**Kick-off: wheeled robot with two arms**

Integrators who build production lines want one machine that drives between stations laid out for people and handles parts and boxes with two hands. They buy it as a finished unit, fit their own tools and software, and sell it on inside their lines. We plan 100 a year.

What it must do:
- Carry 5 kg in each hand, both at once, even at full stretch.
- Pick and place from 100 to 1,800 mm above the floor, up to 300 mm in front of its base.
- Have a base no wider than 700 mm and no longer than 850 mm. On the move it stands no taller than 1,800 mm. It weighs at most 280 kg, for goods lifts and mezzanines.
- Drive at 1.2 m/s, move sideways, turn on the spot and climb 5 % ramps. Floors may be 5 mm out of plane under the wheels.
- Run five hours at a mean draw of 400 W from 48 V. One person changes the batteries without tools.
- Take the integrators' tools on an ISO 9409-1-50-4-M6 face.
- Work among people, to ISO 3691-4 and ISO 10218-1. No arm or load may drop when power fails. With its arms folded, a 200 N push at the top must not tip it.
- Work in dry halls at up to 35 °C.

Cost: at most €60,000 a unit in parts and assembly, and at most €80,000 for all tooling together.

We are a general machine builder. We have our own assembly hall, welding, sheet metal, turning, milling and printing. Regional suppliers do forging, extrusion, moulding in plastic and rubber, every usual kind of casting, gears, plating, springs and circuit boards.

Please come back with a layout, the loads on each axis and an honest list of what falls short.

**Design reasoning**

**What the hands ask of the body**

The hard case is 5 kg in both hands at full stretch, low and high. A fixed shoulder at 950 mm would have to reach 850 mm up or down and 605 mm forward, so the arm would be 1.04 m long to the grip. I choose 0.908 m and move the shoulder instead. A lift carries the waist from 647 to 1,197 mm. At the top the shoulder stands at 1,520 mm, and the 1,800 mm shelf is easy.

The lift alone fails at the floor. Its lowest shoulder height is 970 mm, and the spot 300 mm ahead of the base at 100 mm height is then 1.06 m away. So the torso also leans forward, up to 90°. At 60° that spot is 0.78 m from the shoulder.

**Staying upright on a narrow base**

Leaning fully with both arms out, about 55 kg hangs 0.60 m ahead of the waist, or 0.44 m ahead of the front wheels: 24 kg·m. The parts add up to 267 kg, but a lighter machine tips sooner, so I count only 230 for holding. That leaves 230 + 10 − 55 = 185 kg at or behind mid-wheelbase, which holds with 185 × 0.247 = 46 kg·m. The batteries therefore lie on the floor plate, and the tower stands behind the middle.

Two driven wheels with castors can't move sideways. Roller wheels can, but their small rollers suit grit and floor joints badly. I use four steered Ø170 hub motors. At 15 N m each they push with 4 × 15 / 0.085 = 706 N; a 5 % ramp takes 277 × 9.81 × 0.05 = 136 N. Four wheels on a stiff frame would leave one in the air, so the rear pair hangs on an axle that swings 1.05° each way, or 7.7 mm across the 422 mm track.

**A lift that stays straight**

Carriage, torso, arms and load weigh about 65 kg, or 638 N. A belt on a 20 mm pulley radius would get only 2.4 / 0.02 = 120 N from the 750 W servo, so it would need a gearbox. A ball screw of 10 mm lead gives about 1,300 N directly. Holding takes 1.0 N m at the motor, and its brake has 3.2.

The mast is two 60 × 80 × 6.5 steel tubes. The leaning torso bends it with about 440 N m, which moves the top carriage position by roughly 0.35 mm. Welding warps more than a rail allows, so each tube gets a welded strip, and both strips are milled and ground to one plane afterwards. The four size 25 rail blocks see about 1.8 kN each, against a rating of 26.5 kN.

**Fifteen joints from one pattern**

Planetary gears with 5 arcminutes of play would let the hand move 1.3 mm from the shoulder alone. I use strain wave gears with frameless motors, a brake, two encoder rings and a torque sensor, built alike in four sizes. In the arms, cables pass through the hollow shafts.

- Shoulder pitch and roll: the load takes 5 × 9.81 × 0.908 = 45 N m, and 11 kg of arm and tool at 0.42 m takes another 45. The size 25 module gives 1.25 × 120 × 0.7 = 105 N m.
- Upper arm twist and elbow: about 45 N m, against 49.
- Forearm twist and wrist bend: about 21 N m, against 29. The tool turn uses the same size 17 module.
- Waist: 55 × 9.81 × 0.60 = 324 N m, against 336 from the size 40 module.

The brakes hold 180, 80, 50 and 640 N m at these joints, before friction helps. The gripper's worm holds by itself.

**Links that are also housings**

The links have to hold or join modules, hide cables and fold tightly. Milling these curved, ribbed hollows from solid would cut most of each block away with long tools. At 200 of each kind a year I have six kinds investment cast in A356, heat treated to T6, with only seats, holes, slots and small pockets milled. One ear of each fork carries the load. The other is a screwed cover, so the module's electronics can be reached. The torso's plates, the shoulder tubes and their adapters are simple shapes, milled or turned from 6061-T6.

**Covers and the tooling budget**

There are 21 kinds of small plastic cover and holder. At an assumed €8,000 per injection mould they would cost €168,000, twice the whole allowance. They are printed, and most are filled and painted. The four large kinds (skirt ends, doors, deck and the tower's foot cover) are thermoformed ABS, which needs one simple tool each, draft on the walls and routed edges. The cabinet is laser-cut sheet.

**Power, heat and stopping**

Two 1,440 Wh packs give 2,880 / 400 = 7.2 h when new. Each weighs some 14 kg and slides between acetal guides onto a floating plug, behind a door held by magnets. A knurled screw locks it.

Most of the electronics sit on an aluminium tray behind the mast. If all 400 W were shed there and the two fans moved half their rated 128 m³/h, the air would warm by 19 K.

Two contactors in series and a safe torque off line stop all drives. Four scanners look out over the skirt. Their plane starts at 249 mm and dips 5°, so it is below 200 mm only from 0.57 m out. Nearer than that, a contact edge round the bumper has to find what lies on the floor, and the base creeps for its first 0.6 m. The torso passes 3 mm from the tower, so a soft edge and a pressure pad guard that gap, and the waist creeps for its last 15°.

**Cables that follow every move**

The trunks climb the tower, cross to the carriage in a drag chain and enter the torso through a hollow stub at the waist. A 5.5 mm harness then runs from module to module through 12.5 mm bores. The tool joint turns 360° each way, so it has a slip ring.

**Bought parts**

Gears, motors, brakes, bearings, rails, ball screw, hub motors, steering actuators, grippers, sensors and batteries are bought. The stator carriers, shafts and driver boards round the gears are ours.

**Building and servicing it**

The chassis and mast are welded, then machined. Modules, lift drive, torso and arms are built on benches. The mast is bolted to the chassis, the deck slides in from the front, and carriage, cage, tower covers and electronics follow. Torso and arms come last. With cabinet and foot cover off, the deck draws forward, and then the tread plate under it, which lays the wheel units open. The waist's dowel has a pull thread, so the torso comes off again.

**Check against the brief**

- 5 kg per hand at full stretch: to be tested. The sums leave the elbow 8 % and the waist 4 %, which is less than my masses may be out. Speeding up a full load draws on the peak torques, so joint heating decides. If the weighed arms and torso use up those margins, the elbow and the upper arm twist need larger gears, and the waist a stronger motor.
- Working heights and 300 mm forward reach: met. The hardest spot is 0.78 m from the shoulder, and the arm reaches 0.91 m.
- Base 690 × 770 mm: met. With level forearms the fingertips stand 322 mm ahead of the bumper, so the arms fold for narrow places.
- Height 1,630 mm on the move: met. With the lift fully up, the upright head reaches 1,743 mm.
- Mass: to be tested. My sum of the parts, by rough densities, is 267 of the 280 kg allowed, so the first machine must be weighed.
- Speed 1.5 m/s, sideways travel, turning, ramp and 5 mm floor: met by calculation.
- Five hours: to be tested. Packs of 21 Ah would give 5.04 h by their rated energy, so any part of it that can't be used, or is lost with age, would bring the time below five. The packs therefore hold 30 Ah: with a tenth unusable and a fifth lost to age, 2 × 48 × 30 × 0.72 / 400 = 5.2 h. Their maker still has to confirm both shares, and that 30 Ah fit into a case of 257 × 244 × 120 mm.
- Battery change without tools: met. The door comes off its magnets, its contact edge is unplugged, and one knurled screw frees a 14 kg pack.
- Tool face: met, once the gripper and its force sensor are off. The flange is Ø76, and tools that centre on the rim need the standard's Ø63, so a step of that size, 6 mm high, is turned on its face.
- 200 N push at the top: met by calculation. With the lift up it tips with 200 × 1.743 = 349 N m. The body first rocks 1.05° on the rear axle, which costs about 29 N m with its centre of mass 0.7 m up. Wheels 176 mm from the middle would hold 230 × 9.81 × 0.176 − 29 = 368 N m, only some 5 % over the push. So they stand 211 mm out, where 230 × 9.81 × 0.211 − 29 = 447 N m holds, 28 % over it.
- No drop on power loss: met by calculation. If the lift's brake is released by hand, the shorted motor lets the carriage creep down. The arms and the waist have no such damping in the model, so how fast they sink when freed by hand is still to be worked out, and slowed if need be.
- Both safety standards: to be tested. The scanners' near blind zone costs time at every start. The risk assessment, the performance level of each stop function and the stopping distances of base and arms have to come first.
- 35 °C halls: to be tested. By the sum above the tray's air would reach 35 + 19 = 54 °C, so the rating of each unit there must be compared with that.
- Unit cost and tooling: not costed. Printed covers, simple forming tools and shared modules serve them. Before release we need prices for all parts, for assembly and for all tooling, such as that of the six castings, the four formed covers and the rubber finger sleeves.

design.py (build123d, millimetres) builds the pieces and their assembly, and ends with product, the parts list, where each made piece names the folder of its shop programs. Its other words: bodies: what moves as one, the first standing still; joins: how the copies of a body hold; joints: a tree, each at 0 in the pose drawn; stops: copies that meet at the end of a range; couples: gears, screws, belts and cables; rolls: how it runs on the floor; cables: drawn only; order: each copy with the way it comes from, and how far; show: about six seconds of the product at work; along: threaded on before the wire is fixed; slings: cloth or cord fast to two bodies; yearly: how many are made in a year; spec: the ratings, loads, sizes and flows of such a product; drives: what moves each axis; tools: tool points with their payload. Part 1 of 6:

FILE: design.py
"""Wheeled two-arm lift robot: steered chassis, tower with lift, leaning torso, two seven-axis arms. It faces -y."""

import functools
import math
from collections import defaultdict, namedtuple
from contextlib import contextmanager
from types import SimpleNamespace

from build123d import *


def circle_of(diameter, count, start=0):
    """Spots on a bolt circle."""
    turns = [math.radians(start + k * 360 / count) for k in range(count)]
    return [(diameter / 2 * math.cos(t), diameter / 2 * math.sin(t)) for t in turns]


def grid(us, vs):
    return [(u, v) for u in us for v in vs]


def both(size, about=0):
    return (about - size, about + size)


# Fasteners: coarse pitch, clearance hole and counterbore by thread size
PITCH = {2.5: 0.45, 3: 0.5, 4: 0.7, 5: 0.8, 6: 1, 8: 1.25, 10: 1.5}
CLEAR = {2.5: 2.9, 3: 3.4, 4: 4.5, 5: 5.5, 6: 6.6, 8: 9, 10: 11}
SINK = {2.5: 5.2, 3: 6.2, 4: 7.8, 5: 9.5, 6: 11, 8: 14.5, 10: 17.5}
CAP_HEAD = {2.5: (4.5, 2), 3: (5.5, 2.5), 4: (7, 3), 5: (8.5, 4), 6: (10, 5), 8: (13, 6), 10: (16, 8)}  # ISO 4762: head, key
BUTTON_HEAD = {3: (5.7, 1.65, 2), 4: (7.6, 2.2, 2.5), 5: (9.5, 2.75, 3)}  # ISO 7380: head, height, key
BEARINGS = {"6702": (15, 21, 4), "6704": (20, 27, 4), "6804": (20, 32, 7), "6805": (25, 37, 7), "6808": (40, 52, 7)}
THIN_BEARINGS = {"6702": 3.6, "6704": 5.6, "6808": 32}  # grams
LEAD_IN = 0.4  # chamfer on pilots and seats
PRESS, PIN_PLAY = 0.02, 0.03  # a dowel is tight in one reamed hole and slides into the other
PULL_THREAD = (5, 10)  # size and depth of the thread by which a dowel is drawn out of a blind hole
FLOAT = 0.6  # play of a part that finds its own place before it is screwed tight
SEAT_FIT = 0.01  # interference of a ball bearing's pressed seats, k5
SEAT_PLAY = 0.02  # play of its bonded or floating seats, H7 and g6
BOND = 0.05  # play of a bonded seat
SLIP = 0.05  # play of a pilot
SEAM, SCORE = 0.4, 0.6  # gap between covers, and depth of a seam that is cut in
WALL = 2  # plastic covers
STOCK = 1  # machining allowance on castings
INSERT_L = {3: 6}  # heat-set inserts
GROMMET_HOLE, CLIP_BAND, CLIP_REACH = 30, 2.3, 8.5  # cable grommets and P-clips

# Joint modules, named by gear size. z = 0 is the face that seats in the link; the output looks along +z
Module = namedtuple("Module", "od circle screw count register flange spline collar outer proud web out_d out_circle out_screw "
                              "can motor air rotor stack winding brake front")
MODULES = {
    17: Module(66, 60, 3, 6, 53, 4, 7, 6, 10, 4, 4.5, 48, 38, 4, 54, 50, 35, 26, 14, 2.5, 8, "6704"),
    20: Module(76, 70, 3, 6, 63, 4, 8, 7, 11, 4, 4.5, 56, 44, 4, 64, 60, 43, 33, 14, 3, 9, "6704"),
    25: Module(90, 82, 4, 6, 73, 5, 10, 9, 13, 5, 6.5, 68, 54, 5, 74, 70, 51, 40, 18, 4, 10, "6804"),
    40: Module(128, 118, 6, 8, 109, 8, 15, 29, 20, 2, 22, 100, 80, 8, 108, 100, 76, 62, 20, 5, 16, "6805"),
}
RATIO = {17: 100, 20: 100, 25: 120, 40: 160}
REGISTER_H = 2.5  # the carrier's spigot centres the circular spline
DRIVE_FLAT = 0.6  # depth of the flats that turn the wave generator and the brake's disc
TAIL_D, REAR_BEARING, CABLE_WAY = 25, "6702", 12.5  # the same in all sizes; the harness's plugs pass the hollow shaft one after the other
OUT_SCREWS = 6  # in each output ring
OUT_WEB = 6  # thickness of a link under those screws
PILOT_D, PILOT_HEIGHT, NECK_D = 22, 3, 19  # the output shaft's head centres the next link; its neck sits in the torque sensor
CASE_PIN_L, OUT_PIN_L = {3: 14, 4: 18, 6: 26}, {4: 10, 5: 12, 8: 30}  # one dowel as thick as the screws clocks each side of a module, and bears torque with them
AIR_GAP = 0.5
ENCODER_T, ENCODER_RINGS, READ_HEAD = 2, ((23, 33), (14, 20)), (15, 36, 1.2)  # bores and rims of the motor's and the output's ring, and of the head that reads both
BRAKE_SCREW_Z, BRAKE_PIN_HOLE = 3.2, 3.1  # the brake is bonded into the can; two set screws in its steel body, this far from its back, stand in plain holes of the can as pins
LEAD_NOTCH = (8.6, 3.6)  # half width and depth of the notch in the brake's rim that passes the motor's three leads
DRIVER_D, DRIVER_HOLE, DRIVER_CIRCLE, DRIVER_GAP, BOARD_T = 53, 13, 45, 2, 1.6
DRIVER_SCREW_ANGLES, DRIVER_SOCKET_R, DRIVER_SOCKET_ANGLES, PLUG_H = (90, 225, 315), 20, (35, 145), 5
DRIVER_PAD_R, DRIVER_PAD_PITCH = 23.5, 16  # where the motor's three leads are soldered, and the angle between them
BRAKE_PADS, ENCODER_SOCKET, GAUGE_SOCKET = (-23, 8), (0, 17), (0, 9.6)  # on the driver; the status light's pads mirror the brake's
GAUGE_SLOT, GAUGE_COIL = 3.4, 36  # the torque sensor's lead comes down the hollow shaft, from a slot in its head; a loose turn of this length is its slack
SLIP_RING_L, SLIP_RING_STUB, TORQUE_ARM = 42, 6, (5, 0.5)  # the capsule in the tool joint's hollow shaft, and the width and thickness of the strip that holds its stub
SEAL_CORD = 1.5  # the O-ring that shuts the gear's grease in, squeezed to 1.2
GAP_PAD, GAP_PAD_T = (36.4, 43.4, 33), 2.5  # a ring's sector that leads the driver's heat to the brake's body: bore, rim and half its angle

# Arm
SHOULDER_X, ARM_Y, SHOULDER_Z = 210, -80, 1176
UPPER_ARM, FOREARM = 321, 248  # shoulder to elbow, elbow to wrist
TWIST_SEAM, FOREARM_SEAM, WRIST_SEAM = 119, 118, 130  # from the joint before each
SHOULDER_SEAM_X, SHOULDER_D, SHOULDER_HUB_D = 149, 100, 102
TUBE_SEAM_X = 126  # a fine groove runs round the shoulder tube
HUB_HALF, GAP_HALF = 30.5, 31.5  # a hub between the ears of its fork
RUN_GAP = 1  # between links that turn on each other
ELBOW_HUB_D = 90
ADAPTER_T, ADAPTER_D, ADAPTER_CIRCLE, SHOULDER_DISC_T, TUBE_BASE_T = 18, 92, 84, 8, 15
CABLE_SLOT, ADAPTER_PIN_R = 10, 38
MODULE_TURNS = (-30, -30, 60, 60, 60, 120, 240)  # of each module in its link, so that its driver's sockets face their cables
SEAM_NOTCH = (24, 3, 1.5)  # width, depth and height of the notch in the upper arm's seam
# Skins: z, half width in x, back and front in y, and the fullness of back and front
SHOULDER_FORK_ROWS = ((0, 51, 59, -59, 1, 1), (-18, 49, 59, -59, 1, 1), (-42, 47, 58, -58, 0.85, 0.85), (-66, 50, 55, -55, 0.4, 0.4),
                      (-92, 51.5, 52.5, -52.5, 0.1, 0.1), (-121, 51.5, 51.5, -51.5, 0, 0))
UPPER_ARM_ROWS = ((205, 51.5, 51.5, -51.5, 0, 0), (185, 51.5, 51.5, -51.5, 0, 0.05), (157, 50.5, 51, -51, 0.05, 0.2), (112, 46, 49, -37, 0.2, 0.1),
                  (66, 42, 47, -21, 0.45, 0.2), (25, 41, 45.5, -20, 0.7, 0.5), (2, 41, 44, -20, 0.9, 0.5))
UPPER_ARM_ROOM = ((207, 47, 47, -47, 0, 0), (185, 46.5, 46.5, -46.5, 0, 0), (157, 45, 45.5, -42, 0, 0.1), (112, 40, 43, -23, 0.03, 0.05),
                  (76, 33, 41, -7, 0.1, 0.4), (60, 26, 39, -6, 0.2, 0.65), (20, 22, 24, -5, 0.2, 0.7))
ELBOW_FORK_ROWS = ((0, 45, 51.5, -51.5, 1, 1), (-18, 42, 51.5, -51.5, 1, 1), (-45, 37, 50, -50, 0.85, 0.85), (-70, 39, 47, -47, 0.45, 0.45),
                   (-95, 41.5, 43.5, -43.5, 0.12, 0.12), (-120, 42, 42, -42, 0, 0))
FOREARM_ROWS = ((0, 39, 45, -45, 0.9, 0.9), (-18, 37.5, 45, -45, 0.85, 0.9), (-48, 36, 43, -45, 0.2, 0.7), (-78, 39.5, 42, -44, 0.03, 0.35),
                (-105, 41.5, 42, -42.5, 0, 0.1), (-133, 42, 42, -42, 0, 0))
WRIST_ROWS = ((0, 39, 45, -45, 0.9, 0.9), (-18, 37.5, 45, -43, 0.9, 0.7), (-48, 35.5, 44, -38.5, 0.7, 0.1), (-78, 37, 41, -38, 0.3, 0),
              (-105, 38, 38.5, -38, 0.08, 0), (-133, 38, 38, -38, 0, 0))
# The hollow in the upper arm's front that takes the folded forearm: (y, z) from the elbow
SCOOP = ((-60, 166), (-47, 154), (-29, 112), (-15, 82), (-9, 66), (-14, 52), (-30, 34))
ARM_LIGHT_Z, ARM_LIGHT_W, ARM_LIGHT_H = 146, 32, 7
ELBOW_FOLD, ELBOW_BACK, WRIST_FOLD = 135, 90, 128
RIB, PIN_RIB, RIB_BORE = 8, 18, 42  # ribs that centre a module and take its screws and dowel, and how deep they are bored
HUB_RECESS = {25: -25.5, 20: -26}  # where the heads of a hub's screws bear
TWIST_CLOCK = 30  # a twist joint's output screws leave the cable channel free
# Forks: skin, gear sizes of the joint in the ears and of the one in the foot, floor of the gap, length, end of the caps, cap screws (z, x)
Fork = namedtuple("Fork", "rows ear foot floor length tail screws")
FORKS = {"shoulder": Fork(SHOULDER_FORK_ROWS, 25, 20, 67, TWIST_SEAM, 82, grid([-50], both(18))),
         "elbow": Fork(ELBOW_FORK_ROWS, 20, 17, 59, FOREARM_SEAM, 78, grid([-44], both(15)))}
FOREARM_CAP_Y, WRIST_CAP_TAIL, WRIST_CAP_SCREWS = -33, 88, grid([-42], both(14))
FOREARM_POCKET, WRIST_POCKET = ((-82, -20), both(8)), ((-74, -38), both(8))  # cable ways under the caps
CAP_BOSS_D, CAP_SEAT = 9, 2.5
CAP_LAND = 1  # a cap's rim stands square this high, where its skin would run out to a feather edge
EAR_RELIEF, EAR_COVER_X, EAR_COVER_WALL = 26, 12, 4  # the cable's room in an ear, and the two screws of the cover opposite

# Tool: z runs out from the flange's face, y is up
TOOL_D, TOOL_FACE = 76, 45  # the face lies this far from the wrist's end
ISO_CIRCLE, ISO_PILOT, ISO_PIN, ISO_RIM, TOOL_CLOCK = 50, 31.5, 6, (63, 6), 180  # ISO 9409-1-50-4-M6; diameter and height of the rim that centres a tool from outside
TOOL_PLUGS = grid([35], both(7))  # set screws plug two threads for a cable clip
SENSOR_D, SENSOR_T, GRIPPER_SCREWS = 74, 17, circle_of(66, 4, 45)
SENSOR_PLUG, GRIPPER_PLUG, LOOP_DROP = (41, -12, 8.5), (56, 5, 44), 78  # the gripper's lead hangs in a loop between them
GRIPPER_D, GRIPPER_FOOT_T, COWL_Z, COWL_W, COWL_H, COWL_T = 58, 5, 73, 85, 78, 26
FINGER_X, JAW_Z, FINGER_Z, FINGER_L, FINGER_D, FINGER_TIP_D = 19, 89, 103, 101, 26, 16
FINGER_COLLAR, SLEEVE_T = 10, 2.5
FINGER_SHUT, FINGER_OPEN = 5.5, 18.5  # the tips meet, or stand 95 apart
EYE_SIZE, EYE_T, EYE_Y, EYE_Z = 42, 23, 66, 12  # wrist camera
STALK_W, STALK_Z, STALK_SCREWS, EYE_SCREWS = 30, (24, 36, 50), grid([42], both(8)), grid(both(10), [EYE_Y])
COWL_SCREWS = grid([COWL_Z + 9], both(10))

# Torso and head, measured from the waist axis
WAIST_Y, WAIST_Z = -84, 853
TORSO_R, TORSO_TOP, TORSO_TOP_R, TORSO_WALL = 89, 411, 48, 2.4
TORSO_CROWN = ((0, 0), (24, 0.5), (46, 2), (65, 4.8), (77, 9), (82.5, 15), (84, 22))  # x, and how far the outline draws in there
SHOULDER_AT = (ARM_Y - WAIST_Y, SHOULDER_Z - WAIST_Z)
PLATE_X, PLATE_R, PLATE_TOP = (62, 74), 77.5, 396
RECESS_Y, RECESS_TOP, RECESS_HUB_R = (-55, 60), 385, 67
SHELL_SEAM_Y, SHELL_SEAM_Z = 14, 204
RIB_Z, RIB_Y, RIB_SIZE = (167, 262), (-2, 14), (30, 14)
PLATE_POCKETS, PLATE_WEB = ((85, RIB_Z[0] - 12), (RIB_Z[0] + 12, RIB_Z[1] - 12)), 4
HOUSING_CIRCLE, WAIST_SEAT_X, WAIST_FLANGE_T, HOUSING_SPIGOT = 142, 12, 12, (134, 2)
HARNESS_X, JUNCTION = -49, (80, 80, 40, 0)  # where the harness leaves the waist, and its box on the lower rib
BACK_SCREW_Z, CHEST_SCREW_Z = (40, 180), (230, 340)
SLIT_TOP, SLIT_H, CHEST_LIGHT_H, CHEST_LAMP_W, CHEST_LAMP_Y = 267, 10, 7, 56, -84
NECK_Y, NECK_FLOOR, NECK_HALF, NECK_BACK, CONE_TOP = -28, 335, 60.2, 45, 386
NECK_PLATE_Z, NECK_BAR_Y, LINER_SCREWS = (323, 333), (-64, -40), grid(both(49), [-52])
SERVO, SERVO_NOSE, HORN_D, HORN_T, HORN_SCREWS = (28.5, 46.5, 36), 11.5, 21, 3, grid(both(7.5), [0])  # bus servo
SERVO_SCREWS = grid(both(9), [0, 26])
HEAD_AXIS, POST_T, POST_FOOT = (-51, 443), 6.5, (11, 7)
HEAD_W, HEAD_Y, HEAD_Z, HEAD_R, HEAD_RIM, FACE_T = 119, (-72, 48), (-30, 103), 19, 6, 3  # from the head's pitch axis
HEAD_BOSS_L = 14  # the four screw bosses, each 10 in from two sides, grow out of the corners
HEAD_SCREWS, HEAD_BOSS_ROOTS = (grid((HEAD_Z[0] + inset, HEAD_Z[1] - inset), both(HEAD_W / 2 - inset)) for inset in (10, 6.3))
LAMP_X, LAMP_Z, VISOR_W, VISOR_Z = (-42, 2), (-16, 60), 94, (73, 88)
FACE_Y = HEAD_Y[0] + 0.5
CAMERA_BACK, CAMERA_SCREWS, STRAP_SCREWS, STRAP_T = FACE_Y + 28, grid([76], both(22.5)), grid([76], both(53)), 1.9
# Carriage and waist cheeks
CHEEK_X, CHEEK_R, CHEEK_COVER_X, CHEEK_POCKET_R, CHEEK_WEB = (86, 104), 87, 121, 36, 8
CHEEK_COVER_GAP = 2  # between a cheek's cover and the tower side that it rides past
CHEEK_SCREW_Z, CHEEK_COVER_SCREWS, CHEEK_CABLE_Z = (-62, 20, 66), grid([62], both(33)), both(7, -12)
STUB_FLANGE_D, STUB_CIRCLE, STUB_SEAT, STUB_BORE = 66, 54, 43, 28
STUB_BUSH = (24, 25, 34, 2)  # bore, length, flange and its thickness of the bush that keeps the trunks off the stub
CHEEK_PIN_Z, CHEEK_PIN = (-42, 44), (6, 20)  # two dowels set each cheek on the carriage
DATUM_PIN, DATUM_SPOT, DATUM_PROUD = (8, 24), (-83, 98), 12  # stands out of the carriage's lower left corner; the lift is calibrated from it

# Tower
HEIGHT = 1630
TOWER_HALF, TOWER_Y, TOWER_R, TOWER_TOP, CAP_Z = 160, (8, 180), 8, 1377, 1338
WINDOW_HALF, WINDOW_Z, WINDOW_R, SHEET_T, TOWER_TUCK, CAP_ROOF = 120, (465, 1357), 8, 1.52, 14, 6
FOOT_KNEE_Z, FOOT_Y, FOOT_WALL, FOOT_DRAFT, FOOT_SCREW_Y = 444, (-158, 315), 3, 1.5, (22, 154)
FOOT_SEAM = ((-140, 5), (17, 126), (17, 153))  # (y, z) over the deck of the seam between the foot cover's front and each flank
ARCH_Y, ARCH_TOP_Y, ARCH_TOP, PAD_X, PAD_H, PAD_BACK = (-29, 218), (42, 154), 375, 196, 17, TOWER_HALF - 5
ANTENNA, ANTENNA_SPOT, ANTENNA_LEAD = (100, 20, 1.6), (98, 346), (146, 200, 1060)  # one behind each plastic foot pad, at (y, z), and the upper corner of its coax
COVER_SCREW_Y, COVER_SCREW_Z = (84, 109), 1307
# The torso's back passes 3 from the tower. Where it passes the cap there is a soft safety edge, and where it closes on the carriage a pressure pad
CAP_EDGE_HALF, CAP_EDGE_DEPTH, CAP_EDGE_WALL, CAP_EDGE_LEAD = 95, 25, 5, (1364, -60)
WAIST_PAD_Z, WAIST_PAD_T, WAIST_PAD_LEAD, LEAD_HOLE = 24, 4, (30, -49), 4.5
POST_W, POST_D, HOOP_R, HOOP_LIGHT_T, HOOP_LIGHT_W = 22, 25, 34, 4, 12
GROOVE = (7, 6)  # cable way in the hoops' inner faces
BEAM_HALF, BEAM_T, LIDAR_SIZE, LIDAR_Y, DOME_R = 45, 16, 65, 94, 19
CABINET_SLOPE_Z, CABINET_HALF, CABINET_T = (1113, 1271), 158, 1.9
VENT = ((204, 1092), (278, 1022), (278, 427), (230, 427), (204, 458))
VENT_HOLE, VENT_PITCH, GRILLE_T = 7.5, (11, 5.5), 0.91
VENT_BAR = ((222, 1042), (254, 1008), 14)  # ends and width of the strip that stays unpierced
HOOP_COVER_X, HOOP_COVER_SCREWS = 50, ((156, 20), (156, 201), (108, 249))  # from the middle of the hoop's foot
PANEL_HOLE, BUTTON_X = 22.4, (0, 90, -50, -100)  # 22 mm panel holes: stop, power, and the brake release's selector and button
# Mast and lift
MAST_X, MAST_Y, MAST_SECTION, MAST_WALL = 92, 108, (60, 80), 6.5
SEAT_W, SEAT_T, SEAT_PLATE = 32, 3.5, 6.35  # a strip of plate on each tube seats a rail and the screw's bridges; both are milled and ground to one plane after welding
SEAT_Y = MAST_Y - MAST_SECTION[1] / 2 - SEAT_T
MAST_FOOT_T, MAST_FOOT_Y, MAST_BOLTS = 15.88, (10, 210), grid((-136, -50, 50, 136), [30]) + grid((-95, -50, 50, 95), [190])
MAST_DOWELS, DOWEL = grid(both(MAST_X), [30]), (8, 20)
SHELF_T, HEAD_PLATE_T, TRAY_T, TRAY_Z = 12.7, 15.88, 6.35, (480, 1262)
RAIL_W, RAIL_H, RAIL_Z, RAIL_PITCH, RAIL_SCREWS = 23, 22, (515, 1295), 60, (-5, -3, -2, 0, 2, 3, 5, 7)
BLOCK_SIZE, BLOCK_Z, BLOCK_SCREWS, BLOCK_THREAD, BLOCK_SCREW_SEAT = (48, 84, 30.5), both(58), grid(both(17.5), both(17.5)), 6, 10  # low blocks, 36 over the rail's foot
CARRIAGE_HALF, CARRIAGE_Z, CARRIAGE_H, CARRIAGE_T, CARRIAGE_WEB, LIFT = 118, 841, 200, 20.5, 6, (-206, 344)
SCREW_Y, SCREW_D, SCREW_LEAD, NUT_D, NUT_FLANGE_D, NUT_CIRCLE = 90, 20, 10, 38, 60, 49
BRACKET_HALF, BRACKET_H, BRACKET_BACK, BRACKET_SCREWS = 34, 50, 126, grid(both(14), both(20))
SUPPORT_D, SUPPORT_FLANGE_D, SUPPORT_CIRCLE, FIXED_SUPPORT, FLOATING_SUPPORT = 40, 63, 50, (15, 17), (9, 8)  # support units FK15 and FF15: height of flange and of spigot
JOURNAL, LOCK_NUT, SHAFT_END = (15, 47), (22, 8), (12, 20)  # the screw's end for an FK15, with its M15 x 1 nut
BRIDGE_Z, BRIDGE_T, BRIDGE_FRONT, BRIDGE_HALF, BRIDGE_TONGUE = (465, 1296), 25, 36, 110, (45, 132)  # each support sits in a bridge that is screwed to the ground seats
BRIDGE_SCREW_X, BRIDGE_PIN, SHELF_SCREWS = both(10, MAST_X), (6, 20), grid(both(56), [48])  # the lower bridge is dowelled; the upper one finds its place with the carriage at the top
RAIL_PINS, RAIL_PIN = (RAIL_Z[0] + 40, RAIL_Z[1] - 40), (5, 12)  # the left rail is pushed against two dowels; the right one follows the carriage
MOTOR_SIZE, MOTOR_L, MOTOR_PILOT, MOTOR_CIRCLE, LANTERN_H, LANTERN_CIRCLE, LANTERN_BORE = 80, 150, 70, 90, 62, 76, 60
LANTERN_WEB, LANTERN_SPIGOT, LANTERN_NECK, COUPLING_Z = 6, 3, 34, 15  # its spigot sits in the bridge's bore, round the lock nut
COUPLING_SCREWS, CHAIN_SCREW = grid((7.5, 32), [0]), (CARRIAGE_Z - 17, -25)
CHAIN_Y, CHAIN_R, CHAIN_T, CHAIN_Z, TRUNK_HOLE, TRUNK_POCKET = (127, 147), 52, 14, (700, 900), (931, 48), (14, (-103, -70), 8)
# Past either end of the lift's range the nut bracket trips a switch after 2.5, and meets the buffers after 5 or 6
OVERRUN, SWITCH_SCREWS, BUFFER_SPOTS, BUFFER, BUFFER_POSTS = 2.5, both(15), grid(both(20), [45]), (25, 20), (95, 60)
SWITCH_Z = [CARRIAGE_Z + end + way * (BRACKET_H / 2 + OVERRUN) for end, way in zip(LIFT, (-1, 1))]
SIDE_POST, SIDE_SHIM, CABINET_POST, CLIP_POST = 35, 1.5, 180, 10  # stock standoffs
TRAY_FACE = MAST_Y + MAST_SECTION[1] / 2 + TRAY_T
CABINET_BACK = TRAY_FACE + CABINET_POST + CABINET_T
BELLOWS_Y, BELLOWS_HALF, PLEATS = (11, 27), 125, 24
TRAY_SCREWS, CABINET_POSTS = grid((500, 930, 1220), both(MAST_X)), grid((500, 1080), both(138))
CLIPS = {"battery": (10, -20, 506, -1), "wheels": (8, 78, 506, 1), "steering": (6, 95, 506, -1), "torso": (7, 124, 696, 1)}  # the cable's d, x and z, and its side of the screw
# Units on the tray: width, height, depth, fins, grams, and their places (x, z)
UNITS = {
    "Main computer": (190, 150, 72, 12, 2200, [(0, 1026)]),
    "Ethernet switch": (90, 60, 30, 0, 250, [(-45, 1180)]),
    "Safety controller": (70, 100, 90, 0, 400, [(-62, 862)]),
    "Lift servo drive": (90, 110, 55, 6, 700, [(25, 850)]),
    "Converter 24 V": (100, 70, 40, 7, 600, [(-65, 745)]),
    "Converter 12 V": (100, 70, 40, 7, 600, [(65, 745)]),
    "Drive contactor": (44, 56, 60, 0, 430, [(-120, 570), (-120, 660)]),
    "Precharge resistor": (24, 50, 16, 0, 35, [(-129, 742)]),
    "Braking resistor": (24, 50, 16, 0, 35, [(90, 820)]),
    "Fuse block": (40, 80, 35, 0, 90, [(-125, 850), (122, 1000)]),
}
POWER_BOARD, POWER_BOARD_Z, POWER_BOARD_GAP, TERMINAL_ROWS = (100, 170), 600, 10, (-54, -18, 18, 54)
BRAKES_SOCKET, BUTTON_SOCKET = (16, -42), (27.4, -23)  # on the power board
FAN_SIZE, FAN_HOLES, FAN_SPOTS = 80, 71.5, grid([990], both(60))

# Chassis
TRACK, WHEELBASE, WHEEL_D, TYRE_W, HUB_W, HUB_D = 422, 494, 170, 48, 60, 136
BUMPER_HALF, BUMPER_Z = (345, 385), (50, 58)
CONTACT_EDGE_W, EDGE_LEAD_GAP = 8, 4  # the bumper's rim is a contact edge, whose leads pass beside each door's lip
SKIRT_HALF, SKIRT_R, SKIRT_WALL, SKIRT_DRAFT, DOOR_HALF = (336, 375), 118, 3, 1.2, 150
SKIRT_TUCK = ((40, 12), (58, 6), (76, 2.2), (94, 0.4), (112, 0))  # height, and how far the skirt draws in there
SKIRT_CREASE, SKIRT_TOP, SKIRT_STEP_Y, SKIRT_CHAMFER = 204, (232, 240), (212, 227), 11
LATCH_Y, LATCH_Z, LATCH_SIZE = 95, 96, 26
BELT_HALF, BELT_R, BELT_Z, BELT_T, BELT_SCREW_X, BELT_SCREW_Y = (321, 358), 103, (230, 254), 3, 125, 187
BELT_HOLE = 3.9  # wide, for the acrylic grows with warmth
DECK_Z, DECK_WALL, DECK_RIM_Z, DECK_CREASE = 311, 3, 252, 266
DECK_HALF, DECK_R, DECK_TOP_HALF, DECK_TOP_R = (329, 367), 111, (271, 324), 58
DECK_LIGHT_X, DECK_LIGHT_Y, DECK_LIGHT_Z = 199, 230, (252, 273)
DECK_LEAD_Z, DECK_LEAD_IN = 260, 8  # holes behind the ends of the light strips
DECK_FRONT_SCREWS, DECK_REAR_SCREWS, DECK_RECESS = grid(both(110), (-275, -190)), grid(both(138), [305]), (26, 0.8)  # each front screw stands in a shallow round recess
DECK_SCREWS = DECK_FRONT_SCREWS + DECK_REAR_SCREWS
DECK_SLOT, TAIL_Y, TAIL_SCREWS = 124, 285, grid(both(80), [300])  # the deck is slotted behind the mast
TREAD_T, TREAD_HALF, TREAD_R, TREAD_PROPS = 4.76, (265, 318), 52, grid(both(218), (-130, 10, 160))  # the plate that lets the deck bear a foot
PUCK_Y, PUCK_D, PUCK_H = -252, 40, 20
# Frame, wheel units and packs
FLOOR_Z, FLOOR_T, FLOOR_HALF, WELL_D = 54, 9.53, (316, 355), 188
TOP_PLATE_T, TOP_PLATE_HALF, DECK_POST = 9.53, (303, 340), 100
TOP_PLATE_Z = DECK_Z - DECK_WALL - TREAD_T - DECK_POST - TOP_PLATE_T
BULKHEAD_Y, BULKHEAD_T = 141, 6.35
STEER_D, STEER_H, STEER_CIRCLE, STEER_FLANGE_T, STEER_OUT_D, STEER_OUT_CIRCLE, STEER_OUT_Z = 88, 66, 102, 8, 60, 44, 191
AXLE_T, AXLE_W, AXLE_RING_D, AXLE_SWING = 25, 44, 116, 1.05  # the rear wheels hang on a pendulum axle, so that all four bear on an uneven floor
AXLE_PIN, AXLE_BUSH, AXLE_BUFFER, AXLE_BUFFER_X = (12, 70), (14, 12, 20, 1), (20, 6), 100  # the bush's rim, length, flange and wall
LUG_T, LUG_W, LUG_TAB, LUG_R, LUG_GAP = 9.53, 44, 20, 15, 0.3
FORK_T, FORK_R, FORK_X, FORK_W, FORK_TAIL, AXLE_CIRCLE = 9.53, 15, 42, 80, 32, 38
PACK_X, PACK_HALF, PACK_H, PACK_LUG_X = (22, 279), 122, 120, 304
# The pack's contacts lie sunk behind its face: half width, half height, height and depth of the recess, the wall of the dock's shroud, and (diameter, spots) of poles and signal pins
PLUG_HALF, PLUG_Z, PLUG_DEPTH, SHROUD_T, PLUG_PLAY = (30, 12), 35, 14, 3, 0.6
PLUG_PINS = ((5, grid(both(17), [PLUG_Z])), (1.5, grid((-5, 0, 5), both(3, PLUG_Z))))
GUIDE_X, GUIDE_W, GUIDE_T, GUIDE_PLAY, GUIDE_LEAD_IN = (26, 297), 12, 10, 0.3, (25, 6)  # two rails lead each pack to its plug, and take its side loads
GUIDE_SCREWS, GUIDE_HOLE = grid((50, 155, 260), [PACK_HALF + GUIDE_PLAY + GUIDE_W / 2]), 4.8  # from below, through wide holes, for the acetal grows with warmth
DOCK_SCREWS, CONTACTS_Y, CHARGE_LEAD, BATTERY_LEAD = grid([0], both(42)), 330, (0, 294), (-12, 170)
FOOT_MAGNET, TOP_MAGNET, MAGNET_PROUD = (15, 5), (10, 5), 1
BRACKET_T, BRACKET_W, BRACKET_LEG, BRACKET_FOOT, BRACKET_HOLE = 3.04, 30, 50, 42, 28
SKIRT_BRACKET, SKIRT_SCREW_X, SKIRT_SCREW_Z, SKIRT_REST_X = (45, 55, 66), 287, (133, 177), 70  # leg, foot and height
# A scanner amid each side looks out through an opening in the dark band, 73 degrees each way. It dips, so that its plane falls from 249 to under 200 at 0.57 m, and is 75 high at 2 m
SCANNER_IN, SCANNER_DIP, SCANNER_FOOT, SCANNER_SCREWS = 32, 5, 7, grid(both(32), [0])
SCANNER_OPENING, SCANNER_SILL = 105, 240
BAFFLE_BACK, BAFFLE_HALF, BAFFLE_SWEEP, BAFFLE_Z, BAFFLE_FOOT = 27, 28, 35, (29, 52), (40, -12)  # a black sheet shuts each opening behind the scanner's view

CUT = Mode.SUBTRACT
ALONG_X = Plane.YZ  # features drawn in (y, z) that run along x
ALONG_Y = Plane(origin=(0, 0, 0), x_dir=(0, 0, 1), z_dir=(0, 1, 0))  # features drawn in (z, x) that run along y


def outline(*corners):
    """A sketch from corners (u, v) or (u, v, radius)."""
    points = [Vector(*c[:2]) for c in corners]
    ends = []
    for k, corner in enumerate(corners):
        here, radius = points[k], corner[2] if len(corner) > 2 else 0
        back, on = (points[k - 1] - here).normalized(), (points[(k + 1) % len(points)] - here).normalized()
        half = math.radians(back.get_angle(on)) / 2
        run = radius / math.tan(half)
        ends.append((here + back * run, radius and here + (back + on).normalized() * (radius / math.sin(half) - radius), here + on * run))
    with BuildSketch() as sketch:
        with BuildLine():
            for k, (start, middle, end) in enumerate(ends):
                if (start - ends[k - 1][2]).length > 1e-6:
                    Line(ends[k - 1][2], start)
                if (end - start).length > 1e-6:
                    ThreePointArc(start, middle, end)
        make_face()
    face = sketch.face()
    return face if face.normal_at().Z > 0 else -face


def panel(us, vs, radius=0):
    """A rectangle between limits, with round corners."""
    return outline((us[0], vs[0], radius), (us[1], vs[0], radius), (us[1], vs[1], radius), (us[0], vs[1], radius))


def prism(sketch, a, b, on=Plane.XY, mode=Mode.ADD):
    """Extrudes a sketch from a to b along the plane's normal."""
    return extrude(on.offset(a) * sketch, amount=b - a, dir=on.z_dir, mode=mode)


def block(xs, ys, zs, radius=0, mode=Mode.ADD):
    return prism(panel(xs, ys, radius), *zs, mode=mode)


def drum(diameter, a, b, spots=((0, 0),), on=Plane.XY, mode=Mode.ADD):
    """Cylinders from a to b along the plane's normal."""
    with Locations(*[on.location * Pos(u, v, (a + b) / 2) for u, v in spots]):
        Cylinder(diameter / 2, abs(b - a), mode=mode)


def bore(diameter, a, b, spots=((0, 0),), on=Plane.XY):
    drum(diameter, a, b, spots, on, CUT)


def tapped(size, mouth, end, spots=((0, 0),), on=Plane.XY):
    """Blind threads, drilled three pitches deeper."""
    bore(size, mouth, end, spots, on)
    bore(round(size - PITCH[size] + 0.01, 1), end, end + math.copysign(3 * PITCH[size], end - mouth), spots, on)


def counterbored(size, mouth, seat, end, spots=((0, 0),), on=Plane.XY):
    bore(SINK[size], mouth, seat, spots, on)
    bore(CLEAR[size], seat, end, spots, on)


def seat_bore(diameter, mouth, end, spot=(0, 0), on=Plane.XY):
    """A bore with a lead-in."""
    turned((0, mouth), (diameter + 2 * LEAD_IN, mouth), (diameter, mouth + math.copysign(LEAD_IN, end - mouth)), (diameter, end), (0, end), on=on.shift_origin(on.from_local_coords(spot)), mode=CUT)


def score(start, end, out):
    """A seam, cut as a vee between two points of a face that looks along out."""
    way = Vector(end) - Vector(start)
    across = Plane(start, Vector(out).cross(way), way)
    prism(outline((0, -SCORE), (2 * SCORE, SCORE), (-2 * SCORE, SCORE)), 0, way.length, across, CUT)


def turned(*profile, on=Plane.XY, mode=Mode.ADD):
    """Revolves corners (diameter, z), (diameter, z, chamfer) or (diameter, z, -radius) about the plane's normal."""
    points, corners = [Vector(c[0] / 2, c[1]) for c in profile], []
    for k, corner in enumerate(profile):
        here, size = points[k], corner[2] if len(corner) > 2 else 0
        if size > 0:
            corners += [tuple(here + (points[n % len(points)] - here).normalized() * size)[:2] for n in (k - 1, k + 1)]
        else:
            corners.append((here.X, here.Y, -size))
    revolve(on.location * (Plane.XZ * outline(*corners)), Axis(on.origin, on.z_dir), mode=mode)


def skin_section(z, half, back, front, full_back, full_front):
    """An outline at height z: half wide in x, from front to back in y. Fullness 0 is an ellipse and 1 nearly square."""
    middle, edges = (front + back) / 2, []
    for sx, y, full, flip in ((1, back, full_back, 1), (-1, back, full_back, -1), (-1, front, full_front, 1), (1, front, full_front, -1)):
        k, m = 0.414 + 0.536 * full, 0.776 + 0.224 * full
        poles = [(sx * half * u, middle + (y - middle) * v, z) for u, v in ((1, 0), (1, k), (m, m), (k, 1), (0, 1))]
        edges.append(Edge.make_bezier(*poles[::flip]))
    return Wire(edges)


def flowing(rows, count=26):
    """Rows at even steps on curves through the given ones that never overshoot them."""
    steps = [math.hypot(b[0] - a[0], max(abs(v - u) for u, v in zip(a[1:4], b[1:4]))) for a, b in zip(rows, rows[1:])]
    rates = [[(v - u) / h for u, v in zip(a, b)] for a, b, h in zip(rows, rows[1:], steps)]
    slopes = [rates[0], *([2 * p * q / (p + q) if p * q > 0 else 0 for p, q in zip(a, b)] for a, b in zip(rates, rates[1:])), rates[-1]]
    out = []
    for i in range(count):
        s, k = i * sum(steps) / (count - 1), 0
        while k < len(steps) - 1 and s > steps[k]:
            s, k = s - steps[k], k + 1
        t, h = s / steps[k], steps[k]
        out.append([(1 + 2 * t) * (1 - t) ** 2 * a + t * (1 - t) ** 2 * h * p + t * t * (3 - 2 * t) * b + t * t * (t - 1) * h * q
                    for a, b, p, q in zip(rows[k], rows[k + 1], slopes[k], slopes[k + 1])])
    return out


@functools.cache
def skin(rows, wall=0, barrel=True):
    """A link's smooth body through falling rows (z, half, back, front, fullness, fullness), or the room inside a wall.
    With barrel it closes above its first row as a drum about y with softened rims."""
    rows = [(z, half - wall, back - wall, front + wall, *full) for z, half, back, front, *full in rows]
    if barrel:
        z, radius, back, front, *full = rows[0]
        for angle in (15, 30, 45, 58, 69, 77, 83):
            rise = math.sin(math.radians(angle))
            wide = (1 - rise ** 9) ** (1 / 9)
            rows.insert(0, (z + radius * rise, radius * math.cos(math.radians(angle)), back * wide, front * wide, *(f * (1 - 0.45 * rise ** 3) for f in full)))
    return Solid.make_loft([skin_section(*row) for row in flowing(rows)])


def make_cap_screw(size, length):
    """ISO 4762."""
    head, key = CAP_HEAD[size]
    with BuildPart() as screw:
        turned((0, -length), (size, -length), (size, 0), (head, 0), (head, size), (0, size))
        with BuildSketch(Plane.XY.offset(size)):
            RegularPolygon(key / 2, 6, major_radius=False)
        extrude(amount=-0.55 * size, mode=CUT)
    return screw.part


def make_button_screw(size, length):
    """ISO 7380."""
    head, height, key = BUTTON_HEAD[size]
    with BuildPart() as screw:
        turned((0, -length), (size, -length), (size, 0), (head, 0), (head, 0.2 * height), (0.55 * head, height), (0, height))
        with BuildSketch(Plane.XY.offset(height)):
            RegularPolygon(key / 2, 6, major_radius=False)
        extrude(amount=-0.6 * height, mode=CUT)
    return screw.part


def make_bearing_ring(number, outer):
    """One ring of a sealed ball bearing. Balls and seals are drawn as part of the outer one"""
    d, outside, width = BEARINGS[number]
    race = d + 0.32 * (outside - d)
    with BuildPart() as ring:
        if outer:
            lip = outside - 0.25 * (outside - d)
            turned((race + 0.1, 0.3), (lip, 0.3), (lip, 0), (outside, 0), (outside, width), (lip, width), (lip, width - 0.3), (race + 0.1, width - 0.3))
        else:
            turned((d, 0), (race, 0), (race, width), (d, width))
    return ring.part


def make_set_screw(size, length):
    """ISO 4026."""
    with BuildPart() as screw:
        turned((0, -length), (size, -length, 0.6), (size, 0), (0, 0))
        with BuildSketch():
            RegularPolygon(size / 4, 6, major_radius=False)
        extrude(amount=-0.6 * size, mode=CUT)
    return screw.part


def make_insert(size):
    with BuildPart() as insert:
        drum(size + 1, 0, -INSERT_L[size])
        bore(size, 0, -INSERT_L[size])
    return insert.part


def make_dowel(d, length):
    """ISO 2338."""
    with BuildPart() as dowel:
        turned((0, 0), (d, 0, d / 10), (d, length, d / 10), (0, length))
    return dowel.part


def make_pull_dowel(d, length):
    """ISO 8735, with a thread in its upper end."""
    with BuildPart() as dowel:
        add(make_dowel(d, length))
        bore(PULL_THREAD[0], length, length - PULL_THREAD[1])
    return dowel.part


def make_shim(inside, outside, thick):
    with BuildPart() as shim:
        drum(outside, 0, thick)
        bore(inside, 0, thick)
    return shim.part


def make_grommet(thick):
    """The panel lies from z = 0 to thick."""
    flange, inside = GROMMET_HOLE + 6, GROMMET_HOLE - 6
    with BuildPart() as grommet:
        turned((inside, -2, -1.5), (flange, -2, -1), (flange, 0), (GROMMET_HOLE, 0), (GROMMET_HOLE, thick), (flange, thick), (flange, thick + 2, -1), (inside, thick + 2, -1.5))
    return grommet.part


def make_p_clip(d):
    """Its screw stands on the z axis; the cable runs along y."""
    loop = [(d / 2 + CLIP_BAND, d / 2 + CLIP_REACH)]
    with BuildPart() as clip:
        block((-5, d / 2 + CLIP_REACH), both(5), (0, 1.6))
        drum(d + 2 * CLIP_BAND - 0.2, -6, 6, loop, ALONG_Y)
        bore(d, -6, 6, loop, ALONG_Y)
        bore(CLEAR[4], 0, 1.6)
    return clip.part


def make_o_ring(inside, cord):
    with BuildPart() as ring:
        Torus((inside + cord) / 2, cord / 2)
    return ring.part


def levels(size):
    """Heights in a module: the carrier's wall, the ends of the stator stack, the brake, the encoder's rings, the gear's top and the output face."""
    m = MODULES[size]
    wall = m.flange - 1 - BEARINGS[m.front][2]
    stack_top = wall - 1 - m.winding
    brake_top = stack_top - m.stack - m.winding - 1
    back, gear_top = brake_top - m.brake, m.flange + m.spline + m.collar + m.outer
    rings, out = back + READ_HEAD[2] + AIR_GAP, gear_top + m.proud
    return SimpleNamespace(wall=wall, stack_top=stack_top, stack_end=stack_top - m.stack, brake_top=brake_top, back=back, rings=rings, rear=rings + ENCODER_T + 1,
                           board=back - DRIVER_GAP, plug=back - DRIVER_GAP - BOARD_T - PLUG_H, gear_top=gear_top, web=out - m.web, hub=out - 0.5, out=out)


def ring_holes(size, between=False):
    """The module's bolt circle: screws from the front use one set of holes, screws from behind the set between. Either way they clamp the whole gear."""
    m = MODULES[size]
    return circle_of(m.circle, m.count, 180 / m.count * (not between))


def case_pin_angle(size):
    return 180 + 90 / MODULES[size].count


def case_pin(size, turn=0):
    return circle_of(MODULES[size].circle, 1, case_pin_angle(size) + turn)


def case_pin_reach(size):
    """How far the case's dowel stands out of the carrier's flange, into the gear and into the link."""
    m = MODULES[size]
    return (CASE_PIN_L[m.screw] - m.flange) / 2


def output_holes(size, clock=0):
    return circle_of(MODULES[size].out_circle, OUT_SCREWS, 30 + clock)


def output_pin(size, clock=0):
    return circle_of(MODULES[size].out_circle, 1, clock)


def output_pin_depth(size):
    m = MODULES[size]
    return min(m.web, 1.5 * m.out_screw)


def brake_screw(size):
    """Length of the brake's set screws, and the radius at which their tips bear."""
    m = MODULES[size]
    length = (m.can - m.motor) / 2 + 4
    return length, m.can / 2 - 0.2 - length


def case_pin_slot(size):
    """The spigot centres the gear, so the dowel has play along the radius and bears on the slot's flanks only."""
    m = MODULES[size]
    with BuildSketch() as slot, Locations(*case_pin(size)):
        SlotCenterToCenter(FLOAT, m.screw + PIN_PLAY, rotation=case_pin_angle(size))
    return slot.face()


def make_stator_carrier(size):
    m, z = MODULES[size], levels(size)
    seat, lip, register, top = BEARINGS[m.front][1] + SEAT_PLAY, BEARINGS[m.front][1] - 2.5, m.register - SEAT_PLAY, m.flange + REGISTER_H
    with BuildPart() as carrier:
        turned((m.can - SLIP, z.back, LEAD_IN), (m.can - SLIP, 0), (m.od - SLIP, 0), (m.od - SLIP, m.flange), (register, m.flange),
               (register, top, LEAD_IN), (m.register - 3, top), (m.register - 3, m.flange), (lip, m.flange), (lip, m.flange - 1),
               (seat, m.flange - 1), (seat, z.wall, LEAD_IN), (m.motor - 2, z.wall), (m.motor - 2, z.stack_top), (m.motor + BOND, z.stack_top),
               (m.motor + BOND, z.brake_top), (m.motor + 1 + SLIP, z.brake_top), (m.motor + 1 + SLIP, z.back, 0.3))
        bore(CLEAR[m.screw], 0, m.flange, ring_holes(size) + ring_holes(size, True))
        prism(case_pin_slot(size), 0, m.flange, mode=CUT)
        bore(BRAKE_PIN_HOLE, *both(m.can), [(0, z.back + BRAKE_SCREW_Z)], ALONG_X)
    return carrier.part


def cam_bore(size):
    return BEARINGS[MODULES[size].front][0] - 0.5


def rotor_flat(diameter, side=1):
    """What is milled off the rotor shaft's nose or tail."""
    flat = diameter / 2 - DRIVE_FLAT
    return panel(both(12), sorted((side * flat, side * (flat + 11))))


def make_rotor_shaft(size):
    m, z = MODULES[size], levels(size)
    journal, (tube, seat, width), top = BEARINGS[m.front][0], BEARINGS[REAR_BEARING], m.flange + m.spline
    nose, ring, floor = cam_bore(size) - SEAT_PLAY, ENCODER_RINGS[0][0] - SEAT_PLAY, z.rear + width
    with BuildPart() as shaft:
        turned((tube + 1, top), (nose, top, LEAD_IN), (nose, m.flange - 1), (journal + SEAT_FIT, m.flange - 1.5), (journal + SEAT_FIT, z.wall),
               (journal + 2, z.wall), (journal + 2, z.wall - 1), (m.rotor + 3, z.wall - 1), (m.rotor + 3, z.stack_top), (m.rotor - BOND, z.stack_top),
               (m.rotor - BOND, z.stack_end, LEAD_IN), (TAIL_D, z.stack_end - 0.5), (TAIL_D, z.rings + ENCODER_T, 0.3), (ring, z.rings + ENCODER_T), (ring, z.rings, 0.3),
               (seat + SEAT_PLAY, z.rings, 0.3), (seat + SEAT_PLAY, floor), (seat - 2, floor), (seat - 2, floor + 1), (tube + 1, floor + 1))
        prism(rotor_flat(nose), m.flange - 1, top, mode=CUT)
        for side in (-1, 1):
            prism(rotor_flat(TAIL_D, side), z.rings, z.brake_top + 1, mode=CUT)
    return shaft.part


def gauge_slot():
    return panel(both(GAUGE_SLOT / 2), (2, PILOT_D / 2 + 4))


def make_output_shaft(size):
    z = levels(size)
    tube, ring, neck, top = BEARINGS[REAR_BEARING][0] - SEAT_PLAY, ENCODER_RINGS[1][0] - SEAT_PLAY, NECK_D - SEAT_PLAY, z.out + PILOT_HEIGHT
    with BuildPart() as shaft:
        turned((CABLE_WAY, z.rings, 0.3), (ring, z.rings, 0.3), (ring, z.rings + ENCODER_T), (tube, z.rings + ENCODER_T, 0.2), (tube, z.web), (neck, z.web, LEAD_IN), (neck, z.hub),
               (PILOT_D - SLIP, z.hub), (PILOT_D - SLIP, top, LEAD_IN), (CABLE_WAY, top, 1))
        prism(gauge_slot(), z.hub - 2, top, mode=CUT)
    return shaft.part


def make_circular_spline(size):
    """Its collar reaches up to the output bearing."""
    m, teeth = MODULES[size], 2.54 * size
    low, groove, top = m.flange + 1.2, m.flange + REGISTER_H + 0.3, m.flange + m.spline
    with BuildPart() as spline:
        turned((m.register, m.flange, 0.3), (m.od - 0.2, m.flange), (m.od - 0.2, top + m.collar), (teeth + 3, top + m.collar), (teeth + 3, top), (teeth + 0.1, top), (teeth + 0.1, low),
               (m.register - 3.4, low), (m.register - 3.4, groove), (m.register, groove))
        bore(CLEAR[m.screw], m.flange, top + m.collar, ring_holes(size) + ring_holes(size, True))
        bore(m.screw - PRESS, m.flange, m.flange + case_pin_reach(size) + 0.5, case_pin(size))
    return spline.part


def gauge_sizes(size):
    """Diameters of the torque sensor's hub and rim."""
    m = MODULES[size]
    rim = m.out_circle - m.out_screw - 3
    return rim - 7, rim


def make_torque_sensor(size):
    """The flexspline drives its hub and its rim drives the output ring, so all torque crosses the thin web that carries the strain gauges."""
    z, (hub, rim) = levels(size), gauge_sizes(size)
    under, over = both(size / 40, (z.web + z.hub) / 2)
    with BuildPart() as sensor:
        turned((NECK_D, z.web), (hub, z.web), (hub, under), (rim - 3, under), (rim - 3, z.web), (rim, z.web), (rim, z.hub), (rim - 3, z.hub), (rim - 3, over), (hub, over), (hub, z.hub), (NECK_D, z.hub))
    return sensor.part


def make_cross_roller_ring(size, outer):
    """The gear's output bearing, with the rollers drawn as a ridge on the inner ring that runs in a vee groove of the outer one. In the arm's gears the flexspline's cup runs up inside it."""
    m, z = MODULES[size], levels(size)
    low, middle, roller = z.gear_top - m.outer, z.gear_top - m.outer / 2, m.outer / 5
    with BuildPart() as ring:
        if outer:
            d = m.out_d + 0.1
            turned((d, low), (m.od - 0.2, low), (m.od - 0.2, z.gear_top), (d, z.gear_top), (d, middle + roller), (d + 2 * roller, middle), (d, middle - roller))
            bore(CLEAR[m.screw], low, z.gear_top, ring_holes(size))
            bore(m.screw, low, z.gear_top, ring_holes(size, True))
        else:
            d, inside, cup = m.out_d, gauge_sizes(size)[1], 2.54 * size + 1
            skirt = [(cup, z.web), (cup, low + 1), (d, low + 1)] if cup < d else [(d, z.web)]
            turned((inside, z.web), *skirt, (d, middle - roller), (d + 2 * roller, middle), (d, middle + roller), (d, z.out), (inside, z.out))
            bore(m.out_screw, z.out, z.web, output_holes(size))
            bore(m.out_screw + PIN_PLAY, z.out, z.out - output_pin_depth(size), output_pin(size))
    return ring.part

def make_flexspline(size):
    m, z, teeth = MODULES[size], levels(size), 2.54 * size
    low, end, boss = m.flange + 1.2, z.web - 0.5, gauge_sizes(size)[0]
    with BuildPart() as cup:
        turned((teeth - 1.2, low), (teeth, low), (teeth, end), (boss, end), (boss, z.web), (NECK_D + 0.5, z.web), (NECK_D + 0.5, end - 2),
               (boss, end - 2), (boss, end - 0.6), (teeth - 1.2, end - 0.6))
    return cup.part


def make_wave_generator(size):
    """Its hub bears on the front bearing's inner ring. The oval cam, its ball bearing and the Oldham ring that lets it centre itself are drawn round and as one"""
    m, cam = MODULES[size], 2.54 * size - 1.3
    low, top, hole = m.flange + 1.5, m.flange + m.spline, cam_bore(size)
    with BuildPart() as plug:
        turned((hole, m.flange - 1), (hole + 2.5, m.flange - 1), (hole + 2.5, low), (cam, low), (cam, top), (cam - 3, top), (cam - 3, top - 2),
               (cam - 9, top - 2), (cam - 9, top), (hole, top))
        block(both(4), (hole / 2 - DRIVE_FLAT, hole / 2 + 0.3), (m.flange - 0.5, top))
    return plug.part


def make_stator(size):
    m, z = MODULES[size], levels(size)
    top, end = z.stack_top + m.winding, z.stack_end - m.winding
    with BuildPart() as stator:
        turned((m.air, z.stack_end), (m.air + 2, z.stack_end), (m.air + 2, end), (m.motor - 4, end), (m.motor - 4, z.stack_end), (m.motor, z.stack_end),
               (m.motor, z.stack_top), (m.motor - 4, z.stack_top), (m.motor - 4, top), (m.air + 2, top), (m.air + 2, z.stack_top), (m.air, z.stack_top))
    return stator.part


def make_rotor(size):
    m, z = MODULES[size], levels(size)
    with BuildPart() as rotor:
        drum(m.air - 2 * AIR_GAP, z.stack_end, z.stack_top)
        bore(m.rotor, z.stack_end, z.stack_top)
    return rotor.part


def driver_holes():
    return [circle_of(DRIVER_CIRCLE, 1, angle)[0] for angle in DRIVER_SCREW_ANGLES]


def make_brake_body(size):
    """Friction plate, armature and magnet. It carries the encoder's read head and, on three posts, the driver; the motor's leads pass a notch in its rim."""
    m, z = MODULES[size], levels(size)
    d, inside = m.motor + 1, ENCODER_RINGS[0][1] + 1
    with BuildPart() as brake:
        turned((inside, z.back), (d, z.back), (d, z.brake_top), (inside, z.brake_top), (inside, z.brake_top - 1), (d - 8, z.brake_top - 1),
               (d - 8, z.brake_top - 2.7), (inside, z.brake_top - 2.7))
        bore(READ_HEAD[1] + SEAT_PLAY, z.back, z.back + READ_HEAD[2])
        drum(5, z.back, z.board, driver_holes())
        bore(2.5, z.board, z.board + 5.5, driver_holes())
        with BuildSketch(Plane.XY.offset(z.back)):
            add(panel(both(LEAD_NOTCH[0]), (-d, 0)))
            Circle(d / 2 - LEAD_NOTCH[1], mode=CUT)
        extrude(amount=m.brake, mode=CUT)
        for side in (-1, 1):
            bore(3, side * brake_screw(size)[1], side * d, [(0, z.back + BRAKE_SCREW_Z)], ALONG_X)
    return brake.part


def make_brake_disc(size):
    """It slides on the two flats of the rotor shaft's tail, so that it floats between the friction faces."""
    m, z = MODULES[size], levels(size)
    hole, d, low = TAIL_D + 2 * SLIP, m.motor - 8, z.brake_top - 4
    with BuildPart() as disc:
        turned((hole, z.brake_top), (hole + 5, z.brake_top), (hole + 5, z.brake_top - 1.1), (d, z.brake_top - 1.1), (d, z.brake_top - 2.6),
               (hole + 5, z.brake_top - 2.6), (hole + 5, low), (hole, low))
        for side in (-1, 1):
            block(both(4.5), sorted((side * (hole / 2 - DRIVE_FLAT), side * (hole / 2 + 0.3))), (low, z.brake_top))
    return disc.part


def make_gap_pad():
    """Drawn at its free thickness; the driver squeezes it."""
    inside, outside, half = GAP_PAD
    with BuildPart() as pad:
        drum(outside, -GAP_PAD_T, 0)
        bore(inside, -GAP_PAD_T, 0)
        prism(outline((0, 0), *[circle_of(2 * outside, 1, angle)[0] for angle in both(half, 270)]), -GAP_PAD_T, 0, mode=Mode.INTERSECT)
    return pad.part


def motor_pads():
    return [circle_of(2 * DRIVER_PAD_R, 1, 270 + step * DRIVER_PAD_PITCH)[0] for step in (-1, 0, 1)]


def make_joint_driver():
    with BuildPart() as board:
        drum(DRIVER_D, 0, BOARD_T)
        bore(DRIVER_HOLE, 0, BOARD_T)
        bore(2.7, 0, BOARD_T, driver_holes())
        bore(1.75, 0, BOARD_T, motor_pads())  # for leads of 1 mm2
    return board.part


def make_slip_ring(stub):
    """The capsule turns with the hollow shaft. Its stub passes the driver, and a strip holds it to one of that board's screws."""
    z, (width, thick), hole = levels(17), TORQUE_ARM, driver_holes()[0]
    with BuildPart() as ring:
        if stub:
            drum(SLIP_RING_STUB, z.rings + 10, z.plug - 3)
            block(both(width / 2), (0, hole[1] + width / 2), (z.board - BOARD_T - thick, z.board - BOARD_T), 1)
            bore(CLEAR[2.5], z.plug, z.board, [hole])
        else:
            turned((SLIP_RING_STUB + 0.1, z.rings), (CABLE_WAY - BOND, z.rings), (CABLE_WAY - BOND, z.rings + SLIP_RING_L, LEAD_IN), (0, z.rings + SLIP_RING_L),
                   (0, z.rings + 10.1), (SLIP_RING_STUB + 0.1, z.rings + 10.1))
    return ring.part


def adapter_holes():
    return [spot for start in (-22, 0, 22) for spot in circle_of(ADAPTER_CIRCLE, 2, start)]


def shoulder_turn(side):
    """How far the shoulder tube and the A1 module are turned on the left (1) or right (-1) torso plate."""
    return MODULE_TURNS[0] - 90 * side


def tube_seam_z():
    return both(SCORE / 2, TUBE_SEAM_X - PLATE_X[1])


def make_shoulder_tube():
    """Fixed to the torso; the A1 module seats on its floor. The module's can centres it on the torso plate, and a dowel clocks it there."""
    m, length = MODULES[25], TUBE_BASE_T + levels(25).out + ADAPTER_T - RUN_GAP / 2
    with BuildPart() as tube:
        turned((m.can, 0), (SHOULDER_D, 0, LEAD_IN), (SHOULDER_D, length, LEAD_IN), (ADAPTER_D + 2, length, LEAD_IN), (ADAPTER_D + 2, TUBE_BASE_T), (m.can, TUBE_BASE_T, LEAD_IN))
        turned(*[(d, z) for d, way in ((SHOULDER_D - 2 * SEAM, 1), (SHOULDER_D + 2, -1)) for z in tube_seam_z()[::way]], mode=CUT)
        bore(CLEAR[m.screw], 0, TUBE_BASE_T, ring_holes(25))
        bore(m.screw + PIN_PLAY, 0, TUBE_BASE_T, case_pin(25))
        bore(m.screw - PRESS, 0, CASE_PIN_L[m.screw] / 2 + 1, case_pin(25, 180))
    return tube.part


def make_shoulder_adapter():
    m = MODULES[25]
    with BuildPart() as adapter:
        turned((PILOT_D, 0, LEAD_IN), (ADAPTER_D, 0, LEAD_IN), (ADAPTER_D, ADAPTER_T, LEAD_IN), (PILOT_D + 8 - SLIP, ADAPTER_T), (PILOT_D + 8 - SLIP, ADAPTER_T + 2, LEAD_IN), (PILOT_D, ADAPTER_T + 2))
        counterbored(m.out_screw, ADAPTER_T, OUT_WEB, 0, output_holes(25))
        bore(m.out_screw - PRESS, 0, ADAPTER_T, output_pin(25))
        bore(m.out_screw - PRESS, ADAPTER_T, ADAPTER_T - OUT_PIN_L[m.out_screw] / 2 - 1, [(0, ADAPTER_PIN_R)])
        bore(5, 0, ADAPTER_T, adapter_holes())
    return adapter.part


def hub_seat(size, on, stock=0):
    """Bores of a hub that takes a module from the front and its screws from behind."""
    m = MODULES[size]
    bore(m.can - 2 * stock, -2 * HUB_HALF, 1 + stock, on=on)
    bore(m.od + 1 - 2 * stock, stock, 2 * HUB_HALF, on=on)
    bore(m.od + 1 - 2 * stock, HUB_RECESS[size] - stock, -2 * HUB_HALF, on=on)


def finish_hub(size, on, turn):
    """The hub's seat, and the holes for a module that is turned by turn."""
    m = MODULES[size]
    hub_seat(size, on)
    seat_bore(m.can, 0, -2, on=on)
    bore(CLEAR[m.screw], -HUB_HALF, 0, circle_of(m.circle, m.count, turn), on)
    bore(m.screw + PIN_PLAY, -HUB_HALF, 0, case_pin(size, turn), on)


def link_holes():
    return [(v, u) for u, v in adapter_holes()]


def shoulder_link_casting():
    """From the A1 adapter at +z to the A2 hub about y."""
    reach = SHOULDER_X - SHOULDER_SEAM_X
    with BuildPart() as link:
        drum(SHOULDER_D, 0, reach + STOCK)
        drum(SHOULDER_HUB_D, *both(HUB_HALF), on=ALONG_Y)
        for side in (-1, 1):
            prism(panel((-reach, reach - SHOULDER_DISC_T), both(reach)), side * HUB_HALF, side * reach, ALONG_Y, CUT)
        bore(SINK[5], reach - SHOULDER_DISC_T, reach - 3, link_holes())
        hub_seat(25, ALONG_Y, STOCK)
    return link.part


def shoulder_link_slot():
    return panel((MODULES[25].can / 2 - 5, MODULES[25].od / 2 + 4), both(CABLE_SLOT / 2), CABLE_SLOT / 2)


def make_shoulder_link():
    reach, m = SHOULDER_X - SHOULDER_SEAM_X, MODULES[25]
    with BuildPart() as link:
        add(shoulder_link_casting())
        finish_hub(25, ALONG_Y, MODULE_TURNS[1])
        bore(SHOULDER_D + 2, reach, reach + STOCK)
        seat_bore(PILOT_D + 8, reach, reach - 3)
        bore(CABLE_SLOT + 4, reach, m.can / 2 - 2)
        prism(shoulder_link_slot(), -HUB_HALF, -2, ALONG_Y, CUT)
        bore(CLEAR[5], reach - 3, reach, link_holes())
        bore(m.out_screw + PIN_PLAY, reach, reach - OUT_PIN_L[m.out_screw] / 2 - 1.5, [(ADAPTER_PIN_R, 0)])
    return link.part


def fork_levels(kind):
    """The seat of the ear's screws and cap; the web that seats on the twist joint, the well for its screws, and the cable channel above it."""
    f = FORKS[kind]
    return SimpleNamespace(cap=levels(f.ear).out + OUT_WEB, web=levels(f.foot).out - f.length, channel=-f.floor - 8,
                           well=MODULES[f.foot].out_circle + 10, skirt=2 * f.rows[-1][1] - 9)


def ear_cover_screws(kind):
    return grid([-FORKS[kind].floor - 5], both(EAR_COVER_X))


def fork_well(kind):
    """The room over the twist joint's screws, with a bay for those of the ear cover."""
    return Sketch() + Face(Wire.make_circle(fork_levels(kind).well / 2)) + panel(both(EAR_COVER_X + 5), (EAR_COVER_WALL - GAP_HALF, 0), 2)
